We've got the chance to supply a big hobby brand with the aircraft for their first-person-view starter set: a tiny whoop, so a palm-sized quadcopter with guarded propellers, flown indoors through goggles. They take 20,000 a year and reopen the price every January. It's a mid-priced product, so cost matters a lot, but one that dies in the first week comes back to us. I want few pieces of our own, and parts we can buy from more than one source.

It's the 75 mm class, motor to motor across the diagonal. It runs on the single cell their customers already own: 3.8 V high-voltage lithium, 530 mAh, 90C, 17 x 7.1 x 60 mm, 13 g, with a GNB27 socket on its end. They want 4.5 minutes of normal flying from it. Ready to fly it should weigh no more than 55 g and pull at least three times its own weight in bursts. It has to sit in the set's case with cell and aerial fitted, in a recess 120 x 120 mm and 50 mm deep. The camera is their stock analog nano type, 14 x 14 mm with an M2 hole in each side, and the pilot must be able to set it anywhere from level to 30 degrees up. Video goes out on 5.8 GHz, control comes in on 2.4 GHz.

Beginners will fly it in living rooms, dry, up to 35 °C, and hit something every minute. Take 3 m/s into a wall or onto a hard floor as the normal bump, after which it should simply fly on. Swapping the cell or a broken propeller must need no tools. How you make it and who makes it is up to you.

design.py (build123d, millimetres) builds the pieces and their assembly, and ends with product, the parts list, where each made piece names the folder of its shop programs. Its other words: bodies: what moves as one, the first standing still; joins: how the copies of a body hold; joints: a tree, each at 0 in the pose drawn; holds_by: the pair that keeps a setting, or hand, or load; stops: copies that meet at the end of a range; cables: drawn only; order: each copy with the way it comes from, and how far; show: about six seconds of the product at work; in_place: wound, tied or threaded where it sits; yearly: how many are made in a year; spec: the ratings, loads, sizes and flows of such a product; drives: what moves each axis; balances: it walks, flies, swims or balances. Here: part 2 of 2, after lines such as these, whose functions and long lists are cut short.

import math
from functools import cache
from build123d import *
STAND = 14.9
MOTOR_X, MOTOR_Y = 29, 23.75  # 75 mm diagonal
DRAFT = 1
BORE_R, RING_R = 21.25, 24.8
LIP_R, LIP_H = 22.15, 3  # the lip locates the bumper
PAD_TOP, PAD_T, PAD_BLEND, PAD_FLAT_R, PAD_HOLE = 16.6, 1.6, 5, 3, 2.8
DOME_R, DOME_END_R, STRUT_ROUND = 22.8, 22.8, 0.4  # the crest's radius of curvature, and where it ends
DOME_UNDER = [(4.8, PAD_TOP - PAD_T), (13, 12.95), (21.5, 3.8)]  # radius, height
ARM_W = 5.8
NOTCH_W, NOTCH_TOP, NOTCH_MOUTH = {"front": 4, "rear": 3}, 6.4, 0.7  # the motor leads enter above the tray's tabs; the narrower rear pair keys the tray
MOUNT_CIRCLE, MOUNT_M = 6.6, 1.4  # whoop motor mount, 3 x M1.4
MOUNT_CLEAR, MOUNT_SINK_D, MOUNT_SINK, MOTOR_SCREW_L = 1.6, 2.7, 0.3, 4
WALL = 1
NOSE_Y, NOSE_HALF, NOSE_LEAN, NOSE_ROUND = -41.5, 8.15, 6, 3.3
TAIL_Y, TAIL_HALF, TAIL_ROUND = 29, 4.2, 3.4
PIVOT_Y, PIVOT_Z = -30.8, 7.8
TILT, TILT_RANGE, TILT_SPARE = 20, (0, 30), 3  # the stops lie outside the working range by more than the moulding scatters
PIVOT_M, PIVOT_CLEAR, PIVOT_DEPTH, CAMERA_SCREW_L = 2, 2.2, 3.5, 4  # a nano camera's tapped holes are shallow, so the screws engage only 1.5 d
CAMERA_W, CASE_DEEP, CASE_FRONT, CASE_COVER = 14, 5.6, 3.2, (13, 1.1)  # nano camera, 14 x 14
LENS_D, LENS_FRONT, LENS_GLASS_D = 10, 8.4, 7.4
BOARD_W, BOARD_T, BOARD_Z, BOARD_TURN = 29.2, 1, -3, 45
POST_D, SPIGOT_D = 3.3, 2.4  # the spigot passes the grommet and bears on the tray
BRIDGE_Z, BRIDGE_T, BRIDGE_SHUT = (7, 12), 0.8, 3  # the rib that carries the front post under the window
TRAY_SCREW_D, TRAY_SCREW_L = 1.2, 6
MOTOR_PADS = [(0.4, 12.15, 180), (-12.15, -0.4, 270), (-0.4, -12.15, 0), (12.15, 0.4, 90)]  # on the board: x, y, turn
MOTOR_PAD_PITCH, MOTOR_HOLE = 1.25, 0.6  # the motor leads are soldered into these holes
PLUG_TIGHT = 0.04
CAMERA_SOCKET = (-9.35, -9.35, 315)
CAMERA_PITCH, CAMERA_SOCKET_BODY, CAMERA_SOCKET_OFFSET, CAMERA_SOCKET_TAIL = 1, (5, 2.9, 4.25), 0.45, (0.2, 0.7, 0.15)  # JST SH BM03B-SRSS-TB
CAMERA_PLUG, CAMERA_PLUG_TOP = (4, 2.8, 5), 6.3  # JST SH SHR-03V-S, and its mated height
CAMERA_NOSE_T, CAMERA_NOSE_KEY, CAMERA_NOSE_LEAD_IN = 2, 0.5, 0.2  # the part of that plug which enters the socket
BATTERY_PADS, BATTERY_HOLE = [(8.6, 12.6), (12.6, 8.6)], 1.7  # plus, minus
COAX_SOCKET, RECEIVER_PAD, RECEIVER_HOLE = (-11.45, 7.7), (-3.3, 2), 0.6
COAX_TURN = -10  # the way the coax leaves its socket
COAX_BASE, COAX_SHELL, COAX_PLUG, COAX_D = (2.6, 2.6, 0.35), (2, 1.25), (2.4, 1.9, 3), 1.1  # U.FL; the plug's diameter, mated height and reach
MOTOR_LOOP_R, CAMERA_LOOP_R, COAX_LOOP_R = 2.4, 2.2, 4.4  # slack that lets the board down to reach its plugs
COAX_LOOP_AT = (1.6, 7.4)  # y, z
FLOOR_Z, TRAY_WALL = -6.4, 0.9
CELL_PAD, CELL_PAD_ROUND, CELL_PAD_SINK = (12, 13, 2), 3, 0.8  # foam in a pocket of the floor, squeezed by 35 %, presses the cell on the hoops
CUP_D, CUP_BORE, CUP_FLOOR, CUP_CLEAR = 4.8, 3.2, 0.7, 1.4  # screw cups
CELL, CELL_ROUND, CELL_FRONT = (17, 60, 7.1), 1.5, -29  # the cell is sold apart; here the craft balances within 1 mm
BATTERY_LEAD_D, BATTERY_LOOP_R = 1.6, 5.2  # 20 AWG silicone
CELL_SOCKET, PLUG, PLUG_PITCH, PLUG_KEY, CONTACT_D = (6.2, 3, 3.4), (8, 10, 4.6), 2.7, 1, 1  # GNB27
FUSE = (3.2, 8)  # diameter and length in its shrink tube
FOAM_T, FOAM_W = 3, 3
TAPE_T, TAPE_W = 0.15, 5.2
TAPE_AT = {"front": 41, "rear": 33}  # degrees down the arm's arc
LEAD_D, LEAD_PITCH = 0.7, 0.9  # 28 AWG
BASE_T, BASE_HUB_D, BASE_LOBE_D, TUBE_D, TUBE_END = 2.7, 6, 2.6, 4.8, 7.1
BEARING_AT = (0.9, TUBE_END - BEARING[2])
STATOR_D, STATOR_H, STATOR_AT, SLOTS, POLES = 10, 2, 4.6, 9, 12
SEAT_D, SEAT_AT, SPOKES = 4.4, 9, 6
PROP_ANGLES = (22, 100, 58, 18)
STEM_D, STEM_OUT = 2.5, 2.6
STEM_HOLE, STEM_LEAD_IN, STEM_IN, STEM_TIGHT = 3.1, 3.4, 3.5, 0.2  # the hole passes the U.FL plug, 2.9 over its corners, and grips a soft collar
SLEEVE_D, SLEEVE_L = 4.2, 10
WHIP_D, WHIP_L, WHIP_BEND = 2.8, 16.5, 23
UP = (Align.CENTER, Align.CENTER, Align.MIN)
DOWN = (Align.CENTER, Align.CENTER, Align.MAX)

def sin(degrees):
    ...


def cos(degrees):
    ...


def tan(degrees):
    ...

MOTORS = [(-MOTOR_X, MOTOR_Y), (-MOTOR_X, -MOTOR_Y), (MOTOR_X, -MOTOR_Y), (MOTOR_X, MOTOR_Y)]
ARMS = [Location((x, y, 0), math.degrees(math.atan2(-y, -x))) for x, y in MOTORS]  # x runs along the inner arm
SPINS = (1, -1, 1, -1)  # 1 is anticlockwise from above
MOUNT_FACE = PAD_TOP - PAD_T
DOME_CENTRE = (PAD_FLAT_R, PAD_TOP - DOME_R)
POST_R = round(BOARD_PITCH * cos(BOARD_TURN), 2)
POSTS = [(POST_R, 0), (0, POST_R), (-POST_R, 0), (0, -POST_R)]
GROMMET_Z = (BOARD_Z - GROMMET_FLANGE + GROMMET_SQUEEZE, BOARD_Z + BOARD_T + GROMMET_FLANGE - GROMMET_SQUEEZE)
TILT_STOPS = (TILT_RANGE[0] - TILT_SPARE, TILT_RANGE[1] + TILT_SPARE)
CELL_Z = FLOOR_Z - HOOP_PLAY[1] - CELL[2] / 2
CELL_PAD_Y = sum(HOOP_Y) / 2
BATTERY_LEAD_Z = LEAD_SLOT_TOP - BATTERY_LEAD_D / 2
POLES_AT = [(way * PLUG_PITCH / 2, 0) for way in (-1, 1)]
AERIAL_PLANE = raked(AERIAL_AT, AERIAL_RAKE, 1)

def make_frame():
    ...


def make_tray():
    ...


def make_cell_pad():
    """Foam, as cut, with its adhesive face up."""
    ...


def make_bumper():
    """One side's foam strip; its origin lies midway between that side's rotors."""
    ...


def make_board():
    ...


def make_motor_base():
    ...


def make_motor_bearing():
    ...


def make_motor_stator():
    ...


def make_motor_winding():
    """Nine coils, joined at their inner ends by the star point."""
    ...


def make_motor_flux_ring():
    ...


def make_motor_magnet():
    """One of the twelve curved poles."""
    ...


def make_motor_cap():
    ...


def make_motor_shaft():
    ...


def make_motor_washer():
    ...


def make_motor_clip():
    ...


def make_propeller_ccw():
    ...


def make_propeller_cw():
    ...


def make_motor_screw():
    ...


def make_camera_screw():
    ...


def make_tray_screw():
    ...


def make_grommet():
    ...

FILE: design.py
def make_camera_case():
    """The pivot is the x axis and the lens looks along -y."""
    with BuildPart() as case:
        with BuildSketch(Plane.XZ.offset(CASE_FRONT)):
            RectangleRounded(CAMERA_W, CAMERA_W, 2)
        extrude(amount=-CASE_DEEP)
        with BuildSketch(Plane.XZ.offset(CASE_FRONT - CASE_DEEP)):
            RectangleRounded(CASE_COVER[0], CAMERA_W, 2)
        extrude(amount=-CASE_COVER[1])
        with BuildSketch(Plane.XZ.offset(CASE_FRONT)):
            Circle(LENS_D / 2 - 0.6)
        extrude(amount=1.6)
        with Locations(Plane.YZ.offset(CAMERA_W / 2), Plane.ZY.offset(CAMERA_W / 2)):
            Hole(PIVOT_M / 2, PIVOT_DEPTH)
    return case.part


def make_camera_barrel():
    with BuildPart() as barrel:
        with BuildSketch(Plane.XY):
            back, rim = -CASE_FRONT - 1.6, LENS_D / 2
            Polygon((0, back), (rim - 1.2, back), (rim - 1.2, back - 0.6), (rim, back - 1.4), (rim, 0.7 - LENS_FRONT), (rim - 0.7, -LENS_FRONT), (LENS_GLASS_D / 2 + 0.2, -LENS_FRONT),
                    (LENS_GLASS_D / 2, 0.3 - LENS_FRONT), (LENS_GLASS_D / 2, 0.9 - LENS_FRONT), (0, 0.9 - LENS_FRONT), align=None)
        revolve(axis=Axis.Y)
    return barrel.part


def make_camera_glass():
    with BuildPart() as glass:
        with BuildSketch(Plane.XY):
            with BuildLine():
                front = TangentArc((0, -LENS_FRONT - 0.2), (LENS_GLASS_D / 2, 0.5 - LENS_FRONT), tangent=(1, 0))
                Polyline(front @ 1, (LENS_GLASS_D / 2, 0.9 - LENS_FRONT), (0, 0.9 - LENS_FRONT), front @ 0)
            make_face()
        revolve(axis=Axis.Y)
    return glass.part


def make_aerial():
    """A sleeve dipole in shrink tube; z = 0 is the socket's mouth."""
    top = STEM_OUT + SLEEVE_L
    with BuildPart() as aerial:
        with Locations((0, 0, STEM_OUT)):
            Cylinder(SLEEVE_D / 2, SLEEVE_L + 1, align=UP)
        fillet(aerial.edges().group_by(Axis.Z)[-1], 1.2)
        fillet(aerial.edges().group_by(Axis.Z)[0], 0.5)
        Cylinder(STEM_D / 2, STEM_OUT, align=UP)
        Cylinder((STEM_HOLE + STEM_TIGHT) / 2, STEM_IN, align=DOWN)
        chamfer(aerial.edges().group_by(Axis.Z)[0], 0.3)
        with BuildPart(Location((0, 0, top - 0.5), (WHIP_BEND, 0, 0))) as whip:
            Cylinder(WHIP_D / 2, WHIP_L + 0.5, align=UP)
            fillet(whip.edges().filter_by(GeomType.CIRCLE).sort_by(Axis.Z)[-1], 0.5)
    return aerial.part


def make_coax_socket():
    with BuildPart() as socket:
        Box(*COAX_BASE, align=UP)
        Cylinder(COAX_SHELL[0] / 2, COAX_SHELL[1], align=UP)
    return socket.part


def make_coax_plug():
    """The origin lies on the board, and the coax leaves along x."""
    wide, high, reach = COAX_PLUG
    with BuildPart() as plug:
        with Locations((0, 0, COAX_BASE[2])):
            Cylinder(wide / 2, high - COAX_BASE[2], align=UP)
        with Locations((0, 0, high)):
            Box(reach, COAX_D + 0.3, COAX_D + 0.3, align=(Align.MIN, Align.CENTER, Align.MAX))
        Cylinder((COAX_SHELL[0] - PLUG_TIGHT) / 2, COAX_SHELL[1], align=UP, mode=Mode.SUBTRACT)
    return plug.part


def battery_key(less=0):
    """The section of the cell's socket; two cut corners keep the poles from being swapped."""
    with BuildSketch() as section:
        Rectangle(CELL_SOCKET[0] - less, CELL_SOCKET[2] - less)
        chamfer(section.vertices().group_by(Axis.Y)[0], PLUG_KEY)
    return section.sketch


def make_battery_contact():
    """A pin with its solder cup; y counts from the plug's mouth."""
    with BuildPart() as pin:
        with BuildSketch(Plane.XY):
            tip, shoulder, end, r = 1, PLUG[1] / 2, PLUG[1], CONTACT_D / 2
            Polygon((0, tip), (r - 0.2, tip), (r, tip + 0.3), (r, shoulder), (2 * r, shoulder), (2 * r, end), (0, end), align=None)
        revolve(axis=Axis.Y)
    return pin.part


def make_cell():
    """The origin lies in the middle of the cell's rear end."""
    with BuildPart() as cell:
        with BuildSketch(Plane.XZ):
            RectangleRounded(CELL[0], CELL[2], CELL_ROUND)
        extrude(amount=CELL[1])
        fillet(cell.faces().filter_by(Axis.Y).edges(), 1.2)
        with BuildSketch(Plane.XZ.offset(CELL[1])):  # the pouch's end shows in the mouth of its shrink sleeve
            Ellipse(CELL[0] / 2 - 1.6, CELL[2] / 2 - 1.4)
        extrude(amount=-0.3, mode=Mode.SUBTRACT)
        with BuildSketch(Plane.XZ):
            add(battery_key())
        extrude(amount=-CELL_SOCKET[1] - PLUG[1] / 2)
        with Locations((0, CELL_SOCKET[1])), Locations(*POLES_AT):
            add(make_battery_contact(), mode=Mode.SUBTRACT)
    return cell.part


def make_battery_plug():
    """The origin lies in the middle of its mouth."""
    with BuildPart() as plug:
        with BuildSketch(Plane.XZ):
            RectangleRounded(PLUG[0], PLUG[2], 0.6)
        extrude(amount=-PLUG[1])
        with BuildSketch(Plane.XZ.offset(-PLUG[1])):
            RectangleRounded(PLUG[0] + 1.2, PLUG[2], 0.6)
        extrude(amount=1.2)
        with BuildSketch(Plane.XZ):
            add(battery_key(PLUG_TIGHT))
        extrude(amount=-PLUG[1] / 2, mode=Mode.SUBTRACT)
        with Locations(*POLES_AT):
            add(make_battery_contact(), mode=Mode.SUBTRACT)
    return plug.part


def make_fuse():
    """In its shrink tube; the origin lies in the end that is soldered to the plug's contact."""
    with BuildPart() as fuse:
        Cylinder(FUSE[0] / 2, FUSE[1], align=UP)
        chamfer(fuse.edges().filter_by(GeomType.CIRCLE), 0.4)
    return fuse.part


def camera_key(less=0):
    """The section of the camera plug's nose; two cut corners let it in one way only."""
    with BuildSketch() as section:
        Rectangle(CAMERA_PLUG[0] - less, CAMERA_NOSE_T - less)
        chamfer(section.vertices().group_by(Axis.Y)[0], CAMERA_NOSE_KEY)
    return section.sketch


def make_camera_socket():
    """A surface-mount header; the origin lies on the board under the middle of its body."""
    _, deep, high = CAMERA_SOCKET_BODY
    with BuildPart() as socket:
        Box(*CAMERA_SOCKET_BODY, align=UP)
        with BuildSketch(Plane.XY.offset(high)):
            add(camera_key(PLUG_TIGHT))
        extrude(amount=CAMERA_PLUG_TOP - CAMERA_PLUG[2] - high, mode=Mode.SUBTRACT)
        with Locations((0, -(deep + CAMERA_SOCKET_TAIL[1]) / 2)), GridLocations(CAMERA_PITCH, 0, 3, 1):
            Box(*CAMERA_SOCKET_TAIL, align=UP)
    return socket.part


def make_camera_plug():
    """The origin lies in the face that the leads leave."""
    wide, deep, long = CAMERA_PLUG
    with BuildPart() as plug:
        with BuildSketch():
            add(camera_key())
        extrude(amount=-long)
        chamfer(plug.edges().group_by(Axis.Z)[0], CAMERA_NOSE_LEAD_IN)
        Box(wide, deep, CAMERA_PLUG_TOP - CAMERA_SOCKET_BODY[2], align=DOWN)
    return plug.part


def under_arm(angle, below=0):
    """The point (radius, height) below the arm's underside, angle degrees down its arc."""
    arc = Edge.make_three_point_arc(*DOME_UNDER)
    centre, radius = arc.arc_center, arc.radius - below
    return centre.X + radius * sin(angle), centre.Y + radius * cos(angle)


def wrap(angle):
    """Cloth tape round an arm and its three leads, in the arm's coordinates."""
    spread = math.degrees(TAPE_W / DOME_R) / 2
    with BuildPart() as band:
        for turn in (angle - spread, angle, angle + spread):
            plane = Plane((DOME_CENTRE[0], 0, DOME_CENTRE[1]), x_dir=(0, 1, 0), z_dir=(cos(turn), 0, -sin(turn)))
            with BuildSketch(plane):
                add(wrap_section(turn, TAPE_T))
        loft()
        for turn in (angle - spread - 1, angle, angle + spread + 1):
            plane = Plane((DOME_CENTRE[0], 0, DOME_CENTRE[1]), x_dir=(0, 1, 0), z_dir=(cos(turn), 0, -sin(turn)))
            with BuildSketch(plane):
                add(wrap_section(turn, 0))
        loft(mode=Mode.SUBTRACT)
    return band.part


def wrap_section(turn, more):
    ray = Edge.make_line(DOME_CENTRE, (DOME_CENTRE[0] + 2 * DOME_R * sin(turn), DOME_CENTRE[1] + 2 * DOME_R * cos(turn)))
    under = (ray.closest_points(Edge.make_three_point_arc(*DOME_UNDER))[0] - Vector(DOME_CENTRE)).length
    sag = (ARM_W / 2) ** 2 / (2 * (PAD_FLAT_R / sin(turn) + DOME_R))
    half, top, low = ARM_W / 2 + more, DOME_R + more, under - LEAD_D - 0.15 - more
    with BuildSketch() as section:
        with BuildLine():
            ThreePointArc((half, top - sag), (0, top), (-half, top - sag))
            Polyline((-half, top - sag), (-half, under - sag - 0.05 - more / 2), (-1.6 * LEAD_PITCH - more / 3, low), (1.6 * LEAD_PITCH + more / 3, low), (half, under - sag - 0.05 - more / 2), (half, top - sag))
        make_face()
    return section.sketch


def make_front_wrap():
    return wrap(TAPE_AT["front"])


def make_rear_wrap():
    return wrap(TAPE_AT["rear"])


# ---------------------------------------------------------------- assembly

BASE = Pos(0, 0, STAND)
MOTOR_PLACES = [BASE * arm * Pos(0, 0, MOUNT_FACE) for arm in ARMS]
ROTOR_PLACES = [BASE * Pos(x, y, MOUNT_FACE) * Rot(0, 0, angle) for (x, y), angle in zip(MOTORS, PROP_ANGLES)]
CAMERA_PLACE = BASE * Pos(0, PIVOT_Y, PIVOT_Z) * Rot(-TILT, 0, 0)
BOARD_PLACE = BASE * Pos(0, 0, BOARD_Z) * Rot(0, 0, BOARD_TURN)
PAD_PLACES = [BOARD_PLACE * Pos(x, y, BOARD_T) * Rot(0, 0, turn) for x, y, turn in MOTOR_PADS]
CAMERA_SOCKET_PLACE = BOARD_PLACE * Pos(*CAMERA_SOCKET[:2], BOARD_T) * Rot(0, 0, CAMERA_SOCKET[2]) * Pos(0, CAMERA_SOCKET_OFFSET, 0)
CAMERA_PLUG_PLACE = CAMERA_SOCKET_PLACE * Pos(0, 0, CAMERA_PLUG_TOP)
AERIAL_PLACE = BASE * AERIAL_PLANE.location
COAX_PLACE = BOARD_PLACE * Pos(*COAX_SOCKET, BOARD_T)
COAX_PLUG_PLACE = COAX_PLACE * Rot(0, 0, COAX_TURN)
CELL_PLACE = BASE * Pos(0, CELL_FRONT + CELL[1], CELL_Z)
PLUG_PLACE = CELL_PLACE * Pos(0, CELL_SOCKET[1], 0)
CHEEK_X = NOSE_HALF - (PIVOT_Z - LIP_H) * tan(DRAFT)

if __name__ == "__main__":
    motor_base, bearing, stator, winding = make_motor_base(), make_motor_bearing(), make_motor_stator(), make_motor_winding()
    flux_ring, magnet, cap, shaft, washer, clip = make_motor_flux_ring(), make_motor_magnet(), make_motor_cap(), make_motor_shaft(), make_motor_washer(), make_motor_clip()
    motor_screw, camera_screw, tray_screw, grommet = make_motor_screw(), make_camera_screw(), make_tray_screw(), make_grommet()
    contact, front_wrap, rear_wrap = make_battery_contact(), make_front_wrap(), make_rear_wrap()
    assembly = Compound(children=[
        BASE * make_frame(),  # Frame-1
        BASE * make_tray(),  # Battery tray-1
        BASE * Pos(0, CELL_PAD_Y, FLOOR_Z + CELL_PAD_SINK - CELL_PAD[2]) * make_cell_pad(),  # Battery pad-1
        BASE * Pos(MOTOR_X, 0, LIP_H - FOAM_T) * make_bumper(),  # Bumper-1
        BASE * Pos(-MOTOR_X, 0, LIP_H) * Rot(0, 180, 0) * make_bumper(),  # Bumper-2
        *[place * motor_base for place in MOTOR_PLACES],  # Motor base
        *[place * Pos(0, 0, -depth) * bearing for place in MOTOR_PLACES for depth in BEARING_AT],  # Motor bearing
        *[place * stator for place in MOTOR_PLACES],  # Motor stator
        *[place * winding for place in MOTOR_PLACES],  # Motor winding
        *[place * flux_ring for place in ROTOR_PLACES],  # Motor bell
        *[place * Rot(0, 0, 360 * k / POLES) * magnet for place in ROTOR_PLACES for k in range(POLES)],  # Motor magnet
        *[place * cap for place in ROTOR_PLACES],  # Motor bell cap
        *[place * shaft for place in ROTOR_PLACES],  # Motor shaft
        *[place * washer for place in ROTOR_PLACES],  # Motor washer
        *[place * clip for place in ROTOR_PLACES],  # Motor clip
        *[place * Rot(0, 0, turn) * Pos(MOUNT_CIRCLE / 2, 0, PAD_T - MOUNT_SINK) * motor_screw for place in MOTOR_PLACES for turn in (60, 180, 300)],  # Motor screw
        *[place * Pos(0, 0, -SEAT_AT) * make_propeller_cw() for place in ROTOR_PLACES[1::2]],  # Propeller CW
        *[place * Pos(0, 0, -SEAT_AT) * make_propeller_ccw() for place in ROTOR_PLACES[0::2]],  # Propeller CCW
        *[BASE * arm * front_wrap for arm in ARMS[1:3]],  # Front lead wrap
        *[BASE * arm * rear_wrap for arm in ARMS[0::3]],  # Rear lead wrap
        CAMERA_PLACE * make_camera_case(),  # Camera case-1
        CAMERA_PLACE * make_camera_barrel(),  # Camera lens barrel-1
        CAMERA_PLACE * make_camera_glass(),  # Camera lens-1
        *[BASE * Pos(way * CHEEK_X, PIVOT_Y, PIVOT_Z) * Rot(0, way * 90, 0) * camera_screw for way in (1, -1)],  # Camera screw
        AERIAL_PLACE * make_aerial(),  # Video aerial-1
        BOARD_PLACE * make_board(),  # Flight controller board-1
        *[BASE * Pos(x, y, BOARD_Z) * grommet for x, y in POSTS],  # Grommet
        *[BASE * Pos(x, y, GROMMET_Z[0] - CUP_FLOOR) * Rot(180, 0, 0) * tray_screw for x, y in POSTS],  # Tray screw
        CAMERA_SOCKET_PLACE * make_camera_socket(),  # Camera socket-1
        CAMERA_PLUG_PLACE * make_camera_plug(),  # Camera plug-1
        COAX_PLACE * make_coax_socket(),  # Coax socket-1
        COAX_PLUG_PLACE * make_coax_plug(),  # Coax plug-1
        CELL_PLACE * make_cell(),  # Battery-1
        PLUG_PLACE * make_battery_plug(),  # Battery plug-1
        *[PLUG_PLACE * Pos(*at) * contact for at in POLES_AT],  # Plug contact
        PLUG_PLACE * Pos(POLES_AT[0][0], PLUG[1], 0) * Rot(-90, 0, 0) * make_fuse(),  # Fuse-1
    ])

MOTOR = "brushless outrunner motor 1002, 21000 KV, 9N12P, shaft 1.5, 3.8 V 5 A, sensorless"
CAMERA = "analog FPV nano camera 14 mm, 5 V 0.5 W"
AERIAL = "5.8 GHz sleeve dipole antenna, 70 mm lead, U.FL"
PROPELLER = "whoop propeller 40 mm, 3 blades, 1.6 x 1.1 inch, bore 1.5"
BATTERY_PLUG = "GNB27 battery plug, 2 pins, 9 A, 15 A peak"
GREY, TEAL = "#4c4f52 plastic", "#3fe0c0"
SCREW_STEEL = {"material": "stainless steel 304", "finish": "stainless steel"}


def male(d, pitch, length):
    return [{"male": True, "d": d, "pitch": pitch, "from": [0, 0, 0], "to": [0, 0, -length]}]


def on_frame(place, point, way):
    """A cable's point and heading, given in the coordinates of place."""
    at = (place * Pos(*point)).position
    ahead = (place * Pos(*(Vector(point) + Vector(way).normalized()))).position - at
    return ["frame", [round(v, 2) for v in at], [round(v, 3) for v in ahead]]


def slack_loop(place, terminal, across, z, radius):
    """A lead that runs along x of place, at y = across and height z, curls up and back, and drops to its terminal."""
    pin = (place.inverse() * terminal).position
    drift = (pin.Y - across) / (1.5 * math.pi * radius)
    points = []
    for quarter, share in enumerate((0, 0.25, 0.75, 1)):
        turn = 90 * quarter
        point = (pin.X + radius * (1 + sin(turn)), across + share * (pin.Y - across), z + radius * (1 - cos(turn)))
        points.append(on_frame(place, point, (cos(turn), 1.5 * drift * (0 < share < 1), sin(turn))))
    return [*points, on_frame(place, pin, BELOW)]


def motor_lead(n, k):
    """From the coils up to the arm, down it through the tape, through the gap between tab and notch, and round a loop down to its hole in the board."""
    arm, y = BASE * ARMS[n], k * LEAD_PITCH
    points = [on_frame(arm, (3.9, y, MOUNT_FACE - STATOR_AT + 1), (0.35, 0, 1))]
    for angle in (16, 26, 36, 45, 52):
        r, z = under_arm(angle, LEAD_D / 2 + 0.1)
        points.append(on_frame(arm, (r, y, z), (cos(angle), 0, -sin(angle))))
    z, aside = NOTCH_TOP - LEAD_D / 2, math.copysign(MOTOR_LOOP_R, -(arm.inverse() * PAD_PLACES[n]).position.Y)
    points += [on_frame(arm, (r, y, z), (1, 0, 0)) for r in (BORE_R, LIP_R)]
    terminal = PAD_PLACES[n] * Pos(-k * MOTOR_PAD_PITCH, 0, 0)
    return {"d": LEAD_D, "finish": "black rubber", "through": points + slack_loop(arm, terminal, y + aside, z, MOTOR_LOOP_R)}


def camera_lead(k, colour):
    """From the camera's back, past the front post, and round a loop into its plug."""
    x, z = POST_D + 0.7 * k, BRIDGE_Z[0] - 1.4
    start = on_frame(CAMERA_PLACE, (x, CASE_DEEP + CASE_COVER[1] - CASE_FRONT, 0), (0, 1, 0))
    loop = slack_loop(BASE * Rot(0, 0, 90), CAMERA_PLUG_PLACE * Pos(k * CAMERA_PITCH, 0, 0), -x, z, CAMERA_LOOP_R)
    return {"d": 0.6, "finish": f"{colour} rubber", "through": [["camera", *start[1:]], on_frame(BASE, (x, -POST_R - 2, z), (0, 1, 0)), *loop]}


def battery_lead(n, colour):
    """Up from the board's top, past the rear post, through its slot in the tail, out over the cell and round into the plug."""
    pad, pole, bend = (BOARD_PLACE * Pos(*BATTERY_PADS[n])).position, POLES_AT[n][0], BATTERY_LOOP_R
    back = CELL_FRONT + CELL[1] + CELL_SOCKET[1] + PLUG[1] + (0 if n else FUSE[1])  # the plus lead ends at its fuse
    return {"d": BATTERY_LEAD_D, "finish": f"{colour} rubber", "through": [
        *[on_frame(BASE, (pad.X, pad.Y, z), ABOVE) for z in (BOARD_Z + BOARD_T, BATTERY_LEAD_Z - bend)], on_frame(BASE, (pad.X, pad.Y + bend, BATTERY_LEAD_Z), AFT),
        *[on_frame(BASE, (pole, y, BATTERY_LEAD_Z), AFT) for y in (TAIL_Y - 1.5 * WALL, TAIL_Y + WALL / 2)],
        on_frame(BASE, (pole, back, CELL_Z + 2 * bend), AFT), on_frame(BASE, (pole, back + bend, CELL_Z + bend), BELOW), on_frame(BASE, (pole, back, CELL_Z), FORE)]}


def coax():
    """From the aerial, past the rear post, round a loop under the roof and down into its plug. The loop lets the board 40 mm out of the frame."""
    (y, z), r = COAX_LOOP_AT, COAX_LOOP_R
    return {"d": COAX_D, "finish": "black rubber", "through": [
        on_frame(AERIAL_PLACE, (0, 0, -STEM_IN), BELOW), on_frame(BASE, (-2.6, POST_R, 8.3), (0, -1, -0.7)), on_frame(BASE, (0.8, y, z - r), FORE),
        on_frame(BASE, (0.6, y - r, z), ABOVE), on_frame(BASE, (-0.3, y, z + r), (-0.2, 1, 0)), on_frame(BASE, (-1.2, y + r, z), BELOW),
        on_frame(BASE, (-5.5, 3, 0.2), (-1, -0.7, -0.4)), on_frame(COAX_PLUG_PLACE, (COAX_PLUG[2], 0, COAX_PLUG[1] - COAX_D / 2 - 0.15), (-1, 0, 0))]}


def receiver_aerial():
    """A quarter wave of wire, from its pad over the motor leads and out of the right shoulder's vent."""
    return {"d": 0.8, "finish": "black rubber", "through": [
        on_frame(BOARD_PLACE, (*RECEIVER_PAD, BOARD_T), ABOVE), on_frame(BASE, (-3.4, -1.4, 7.5), ABOVE), on_frame(BASE, (-5, 3.6, 12.2), (-0.5, 1, 0)),
        on_frame(BASE, (-8.1, 9.8, 13), (-0.5, 0.9, 0.7)), on_frame(BASE, (-10.1, 13, 17.2), (-0.45, 0.75, 1))]}


def copies(name, numbers):
    return [f"{name}-{n}" for n in numbers]


def rotor(n):
    return [f"Motor {part}-{n}" for part in ("bell", "bell cap", "shaft", "washer", "clip")] + copies("Motor magnet", range(POLES * (n - 1) + 1, POLES * n + 1))


def motor(n):
    return [f"Motor {part}-{n}" for part in ("base", "stator", "winding")] + copies("Motor bearing", (2 * n - 1, 2 * n)) + rotor(n)


FOUR = range(1, 5)
PROPELLERS = ["Propeller CCW-1", "Propeller CW-1", "Propeller CCW-2", "Propeller CW-2"]
WRAPS = copies("Front lead wrap", (1, 2)) + copies("Rear lead wrap", (1, 2))
CAMERA_PARTS = ["Camera case-1", "Camera lens barrel-1", "Camera lens-1"]
BOARD = "Flight controller board-1"
ABOVE, BELOW, FORE, AFT = [0, 0, 1], [0, 0, -1], [0, -1, 0], [0, 1, 0]


def spin(turns):
    return {f"rotor {n}": 360 * turns * way for n, way in zip(FOUR, SPINS)}


product = {
    "name": "75 mm 1S FPV whoop quadcopter drone",
    "yearly": 20000,
    "pieces": {
        "Frame": {"folder": "frame", "material": "PA6", "finish": GREY},
        "Battery tray": {"folder": "tray", "material": "PA6", "finish": GREY},
        "Battery pad": {"folder": "cell_pad", "material": "foam", "finish": "black foam"},
        "Bumper": {"folder": "bumper", "material": "foam", "finish": f"{TEAL} foam"},
        "Flight controller board": {"folder": "board", "material": "FR4", "finish": "black plastic"},  # solder mask
        "Propeller CW": {"bought": f"{PROPELLER}, clockwise", "material": "PC", "finish": "#86e2cf clear plastic", "grams": 0.31},
        "Propeller CCW": {"bought": f"{PROPELLER}, anticlockwise", "material": "PC", "finish": "#86e2cf clear plastic", "grams": 0.31},
        "Motor base": {"bought": MOTOR, "material": "aluminium 7075-T6", "finish": "#3a3c3e anodised", "grams": 0.35,
                       "threads": [{"male": False, "d": MOUNT_M, "pitch": 0.3, "from": [MOUNT_CIRCLE / 2 * cos(a), MOUNT_CIRCLE / 2 * sin(a), 0],
                                    "to": [MOUNT_CIRCLE / 2 * cos(a), MOUNT_CIRCLE / 2 * sin(a), -BASE_T]} for a in (60, 180, 300)]},
        "Motor bearing": {"bought": MOTOR, "material": "bearing steel 100Cr6", "finish": "steel", "grams": 0.07},
        "Motor stator": {"bought": MOTOR, "material": "electrical steel M270-35A", "finish": "#39452f paint", "grams": 0.45},
        "Motor winding": {"bought": MOTOR, "material": "copper", "finish": "copper", "grams": 0.35},
        "Motor bell": {"bought": MOTOR, "material": "steel", "finish": "#161617 gloss paint", "grams": 0.4},
        "Motor magnet": {"bought": MOTOR, "material": "NdFeB N52H", "finish": "nickel", "grams": 0.04},
        "Motor bell cap": {"bought": MOTOR, "material": "aluminium 7075-T6", "finish": "#18a8b8 anodised", "grams": 0.12},
        "Motor shaft": {"bought": MOTOR, "material": "stainless steel 420", "finish": "stainless steel", "grams": 0.15},
        "Motor washer": {"bought": MOTOR, "material": "brass", "finish": "brass", "grams": 0.004},
        "Motor clip": {"bought": MOTOR, "material": "spring steel", "finish": "steel", "grams": 0.01},
        "Motor screw": {"bought": "pan head screw M1.4 x 4, cross recess, with nylon patch", **SCREW_STEEL, "grams": 0.06, "threads": male(MOUNT_M, 0.3, MOTOR_SCREW_L)},
        "Front lead wrap": {"bought": "cloth tape 5 mm", "material": "fabric", "finish": "black fabric", "grams": 0.02},
        "Rear lead wrap": {"bought": "cloth tape 5 mm", "material": "fabric", "finish": "black fabric", "grams": 0.02},
        "Camera case": {"bought": CAMERA, "material": "ABS", "finish": "black plastic", "grams": 1.1,
                        "threads": [{"male": False, "d": PIVOT_M, "pitch": 0.4, "from": [way * CAMERA_W / 2, 0, 0], "to": [way * (CAMERA_W / 2 - PIVOT_DEPTH), 0, 0]} for way in (1, -1)]},
        "Camera lens barrel": {"bought": CAMERA, "material": "PC", "finish": "#1d1d1f plastic", "grams": 0.7},
        "Camera lens": {"bought": CAMERA, "material": "glass", "finish": "#22382c gloss paint", "grams": 0.2},
        "Camera screw": {"bought": "button head screw M2 x 4, hexagon socket, with nylon patch", **SCREW_STEEL, "grams": 0.14, "threads": male(PIVOT_M, 0.4, CAMERA_SCREW_L)},
        "Video aerial": {"bought": AERIAL, "material": "rubber", "finish": "#2b2b2d rubber", "grams": 0.8},  # copper under soft shrink tube
        "Coax plug": {"bought": "U.FL plug on the aerial's coax", "material": "brass", "finish": "gold", "grams": 0.04},
        "Coax socket": {"bought": "Hirose U.FL-R-SMT-1 socket", "material": "brass", "finish": "gold", "grams": 0.02},
        "Grommet": {"bought": "flight controller damping grommet M2, 3 mm hole, 1 mm board", "material": "silicone", "finish": "black rubber", "grams": 0.04},
        "Tray screw": {"bought": "thread-forming pan head screw 1.2 x 6 for plastics", "material": "steel", "finish": "blackened steel", "grams": 0.07,
                       "threads": male(TRAY_SCREW_D, -0.5, TRAY_SCREW_L)},
        "Camera socket": {"bought": "JST SH BM03B-SRSS-TB header, 3 pins, 1 mm", "material": "PA6", "finish": "#e8e4d8 plastic", "grams": 0.07},
        "Camera plug": {"bought": "JST SH SHR-03V-S plug, 3 pins, 1 mm", "material": "PA6", "finish": "white plastic", "grams": 0.05},
        "Battery": {"bought": "LiHV pouch battery 1S, 3.8 V 0.53 Ah 90C, GNB27 socket", "material": "lithium polymer", "finish": "#38383c plastic", "grams": 13},
        "Battery plug": {"bought": BATTERY_PLUG, "material": "PA6", "finish": "black plastic", "grams": 0.3},
        "Plug contact": {"bought": BATTERY_PLUG, "material": "brass", "finish": "gold", "grams": 0.1},
        "Fuse": {"bought": "miniature fuse 12 A, axial leads, 2.8 x 7.1 mm, in shrink tube", "material": "rubber", "finish": "red rubber", "grams": 0.15},  # ceramic under the shrink tube
    },
    "bodies": {
        "frame": ["Frame-1"],
        **{f"rotor {n}": [*rotor(n), PROPELLERS[n - 1]] for n in FOUR},
        "camera": [*CAMERA_PARTS, *copies("Camera screw", (1, 2))],
    },
    "joins": [
        *[[bumper, "Frame-1", "glue"] for bumper in copies("Bumper", (1, 2))],
        *[[PROPELLERS[n - 1], f"Motor shaft-{n}", "press"] for n in FOUR],
        *[[tape, "Frame-1", "glue"] for tape in WRAPS],
        ["Camera socket-1", BOARD, "solder"],
        ["Camera plug-1", "Camera socket-1", "press"],  # a friction lock that pulls apart by hand
        ["Coax socket-1", BOARD, "solder"],
        ["Coax plug-1", "Coax socket-1", "press"],  # its sprung shell clicks on and pulls off
        ["Video aerial-1", "Frame-1", "press"],
        ["Battery pad-1", "Battery tray-1", "glue"],
        ["Battery-1", "Battery pad-1", "clamp"],  # between the squeezed foam and the bars of the hoops
        ["Battery plug-1", "Battery-1", "press"],  # its sprung contacts hold it, and it is pulled after each flight
        ["Fuse-1", "Plug contact-1", "solder"],
    ],
    "joints": [
        *[{"name": f"rotor {n}", "type": "hinge", "on": "frame", "moves": f"rotor {n}", "at": [x, y, STAND + MOUNT_FACE - STATOR_AT], "axis": ABOVE} for n, (x, y) in zip(FOUR, MOTORS)],
        {"name": "camera tilt", "type": "hinge", "on": "frame", "moves": "camera", "at": [0, PIVOT_Y, STAND + PIVOT_Z], "axis": [-1, 0, 0],
         "range": [end - TILT for end in TILT_STOPS], "holds_by": ["Camera screw-1", "Frame-1"]},
    ],
    "stops": [{"joint": "camera tilt", "at": end - TILT, "between": ["Camera case-1", "Frame-1"]} for end in TILT_STOPS],

    # 21000 KV gives 0.45 mN m an ampere: 5 A lasting, 7.8 A in bursts. With its propeller a rotor lifts 39 g at 41000 rpm on 5 A, and 58 g at 50000 rpm on 7 A.
    # The cell's limit of 15 A leaves all four together 3.75 A each, and 29 g.
    "drives": [{"joint": f"rotor {n}", "by": [f"Motor stator-{n}", f"Motor bell-{n}"], "rated": 0.0023, "peak": 0.0035, "speed": 300000} for n in FOUR],
    "balances": True,
    # Rails. VBAT: the cell, 3.8 V, 7 A mean, held by the controller to 9 A lasting and 15 A in bursts, by two 20 AWG leads, the plus lead with a 12 A fuse, to J1 and J9 and through the shunt to the planes.
    #        +5V: boost converter from VBAT, 0.6 A, for the camera and the video amplifier.  +3V3: regulator from +5V, 0.2 A, for logic, overlay and radios.
    # Motors 1 to 4: one three-phase bridge each, 5 A lasting and 7.8 A in bursts on switches of 12 A, with its own controller; three 28 AWG leads of 55 mm, soldered
    #        into holes J2 to J5. The same leads carry the back-EMF that tells the rotor's place, so there is no encoder, and the bridge is the brake.
    # Camera: 5 V, ground and video to the 1 mm socket J6. Video aerial: coax to the U.FL socket J7. Receiver aerial: a wire in hole J8.
    # Gyro, current and voltage sensing lie on the board. There is no stop button: disarming or loss of the link stops the bridges, the plug isolates.
    # As usual in this class, the cell has no protection circuit: the plugs are keyed, the plus lead is fused at the plug, the controller warns of low voltage,
    #        limits the current and cuts the power back as the board heats up, and a bridge cuts out when its rotor stalls.
    "cables": [
        *[motor_lead(n, k) for n in range(4) for k in (-1, 0, 1)],
        *[camera_lead(k, colour) for k, colour in ((-1, "red"), (0, "black"), (1, "yellow"))],
        battery_lead(0, "red"), battery_lead(1, "black"),
        coax(), receiver_aerial(),
    ],
    "order": [
        {"put": ["Frame-1"]},
        {"put": ["Video aerial-1"], "from": list(AERIAL_PLANE.z_dir), "travel": 8},
        {"group": "electronics", "steps": [
            {"put": [BOARD]},
            {"put": ["Camera socket-1", "Coax socket-1"], "from": ABOVE, "travel": 6},
            {"put": copies("Grommet", FOUR), "from": ABOVE, "travel": 6},
            # Soldered and plugged on the bench: the motors and the camera still lie loose on their leads, and the coax hangs out of the frame
            {"put": ["Camera plug-1", "Coax plug-1"], "from": ABOVE, "travel": 6},
        ]},
        {"put": ["@electronics"], "from": BELOW, "travel": 15},
        {"put": CAMERA_PARTS, "path": [[0, 0.9 * cos(TILT), -0.9 * sin(TILT)], [0, 0, -20]]},
        {"put": ["Camera screw-1"], "from": [1, 0, 0], "travel": 6},
        {"put": ["Camera screw-2"], "from": [-1, 0, 0], "travel": 6},
        *[{"put": motor(n), "from": BELOW, "travel": 20} for n in FOUR],  # their leads rise into the notches, which are open below
        {"put": copies("Motor screw", range(1, 13)), "from": ABOVE, "travel": 8},
        {"put": WRAPS, "in_place": "wound"},
        {"put": ["Battery tray-1"], "from": BELOW, "travel": 15},
        {"put": copies("Tray screw", FOUR), "from": BELOW, "travel": 12},
        {"put": ["Battery pad-1"], "from": BELOW, "travel": 10},
        {"put": PROPELLERS, "from": BELOW, "travel": 12},
        {"put": copies("Bumper", (1, 2)), "from": BELOW, "travel": 8},
        {"put": ["Battery-1"], "from": AFT, "travel": 65},
        {"group": "supply", "steps": [
            {"put": ["Battery plug-1", *copies("Plug contact", (1, 2))]},
            {"put": ["Fuse-1"], "from": AFT, "travel": 10},
        ]},
        {"put": ["@supply"], "from": AFT, "travel": 10},  # its leads were soldered to the board on the bench
    ],
    "show": [
        {"move": {"camera tilt": TILT_RANGE[0] - TILT}, "seconds": 0.6},
        {"move": {"camera tilt": TILT_RANGE[1] - TILT}, "seconds": 0.9},
        {"move": spin(1), "seconds": 1.2},
        {"move": spin(10), "seconds": 3.3, "steady": True},
    ],
    "spec": {"size": [108, None, None], "grams": 48.2, "volts": 3.8, "watts": 27, "run_hours": 0.075},  # 35.2 g dry and a cell of 13 g
}
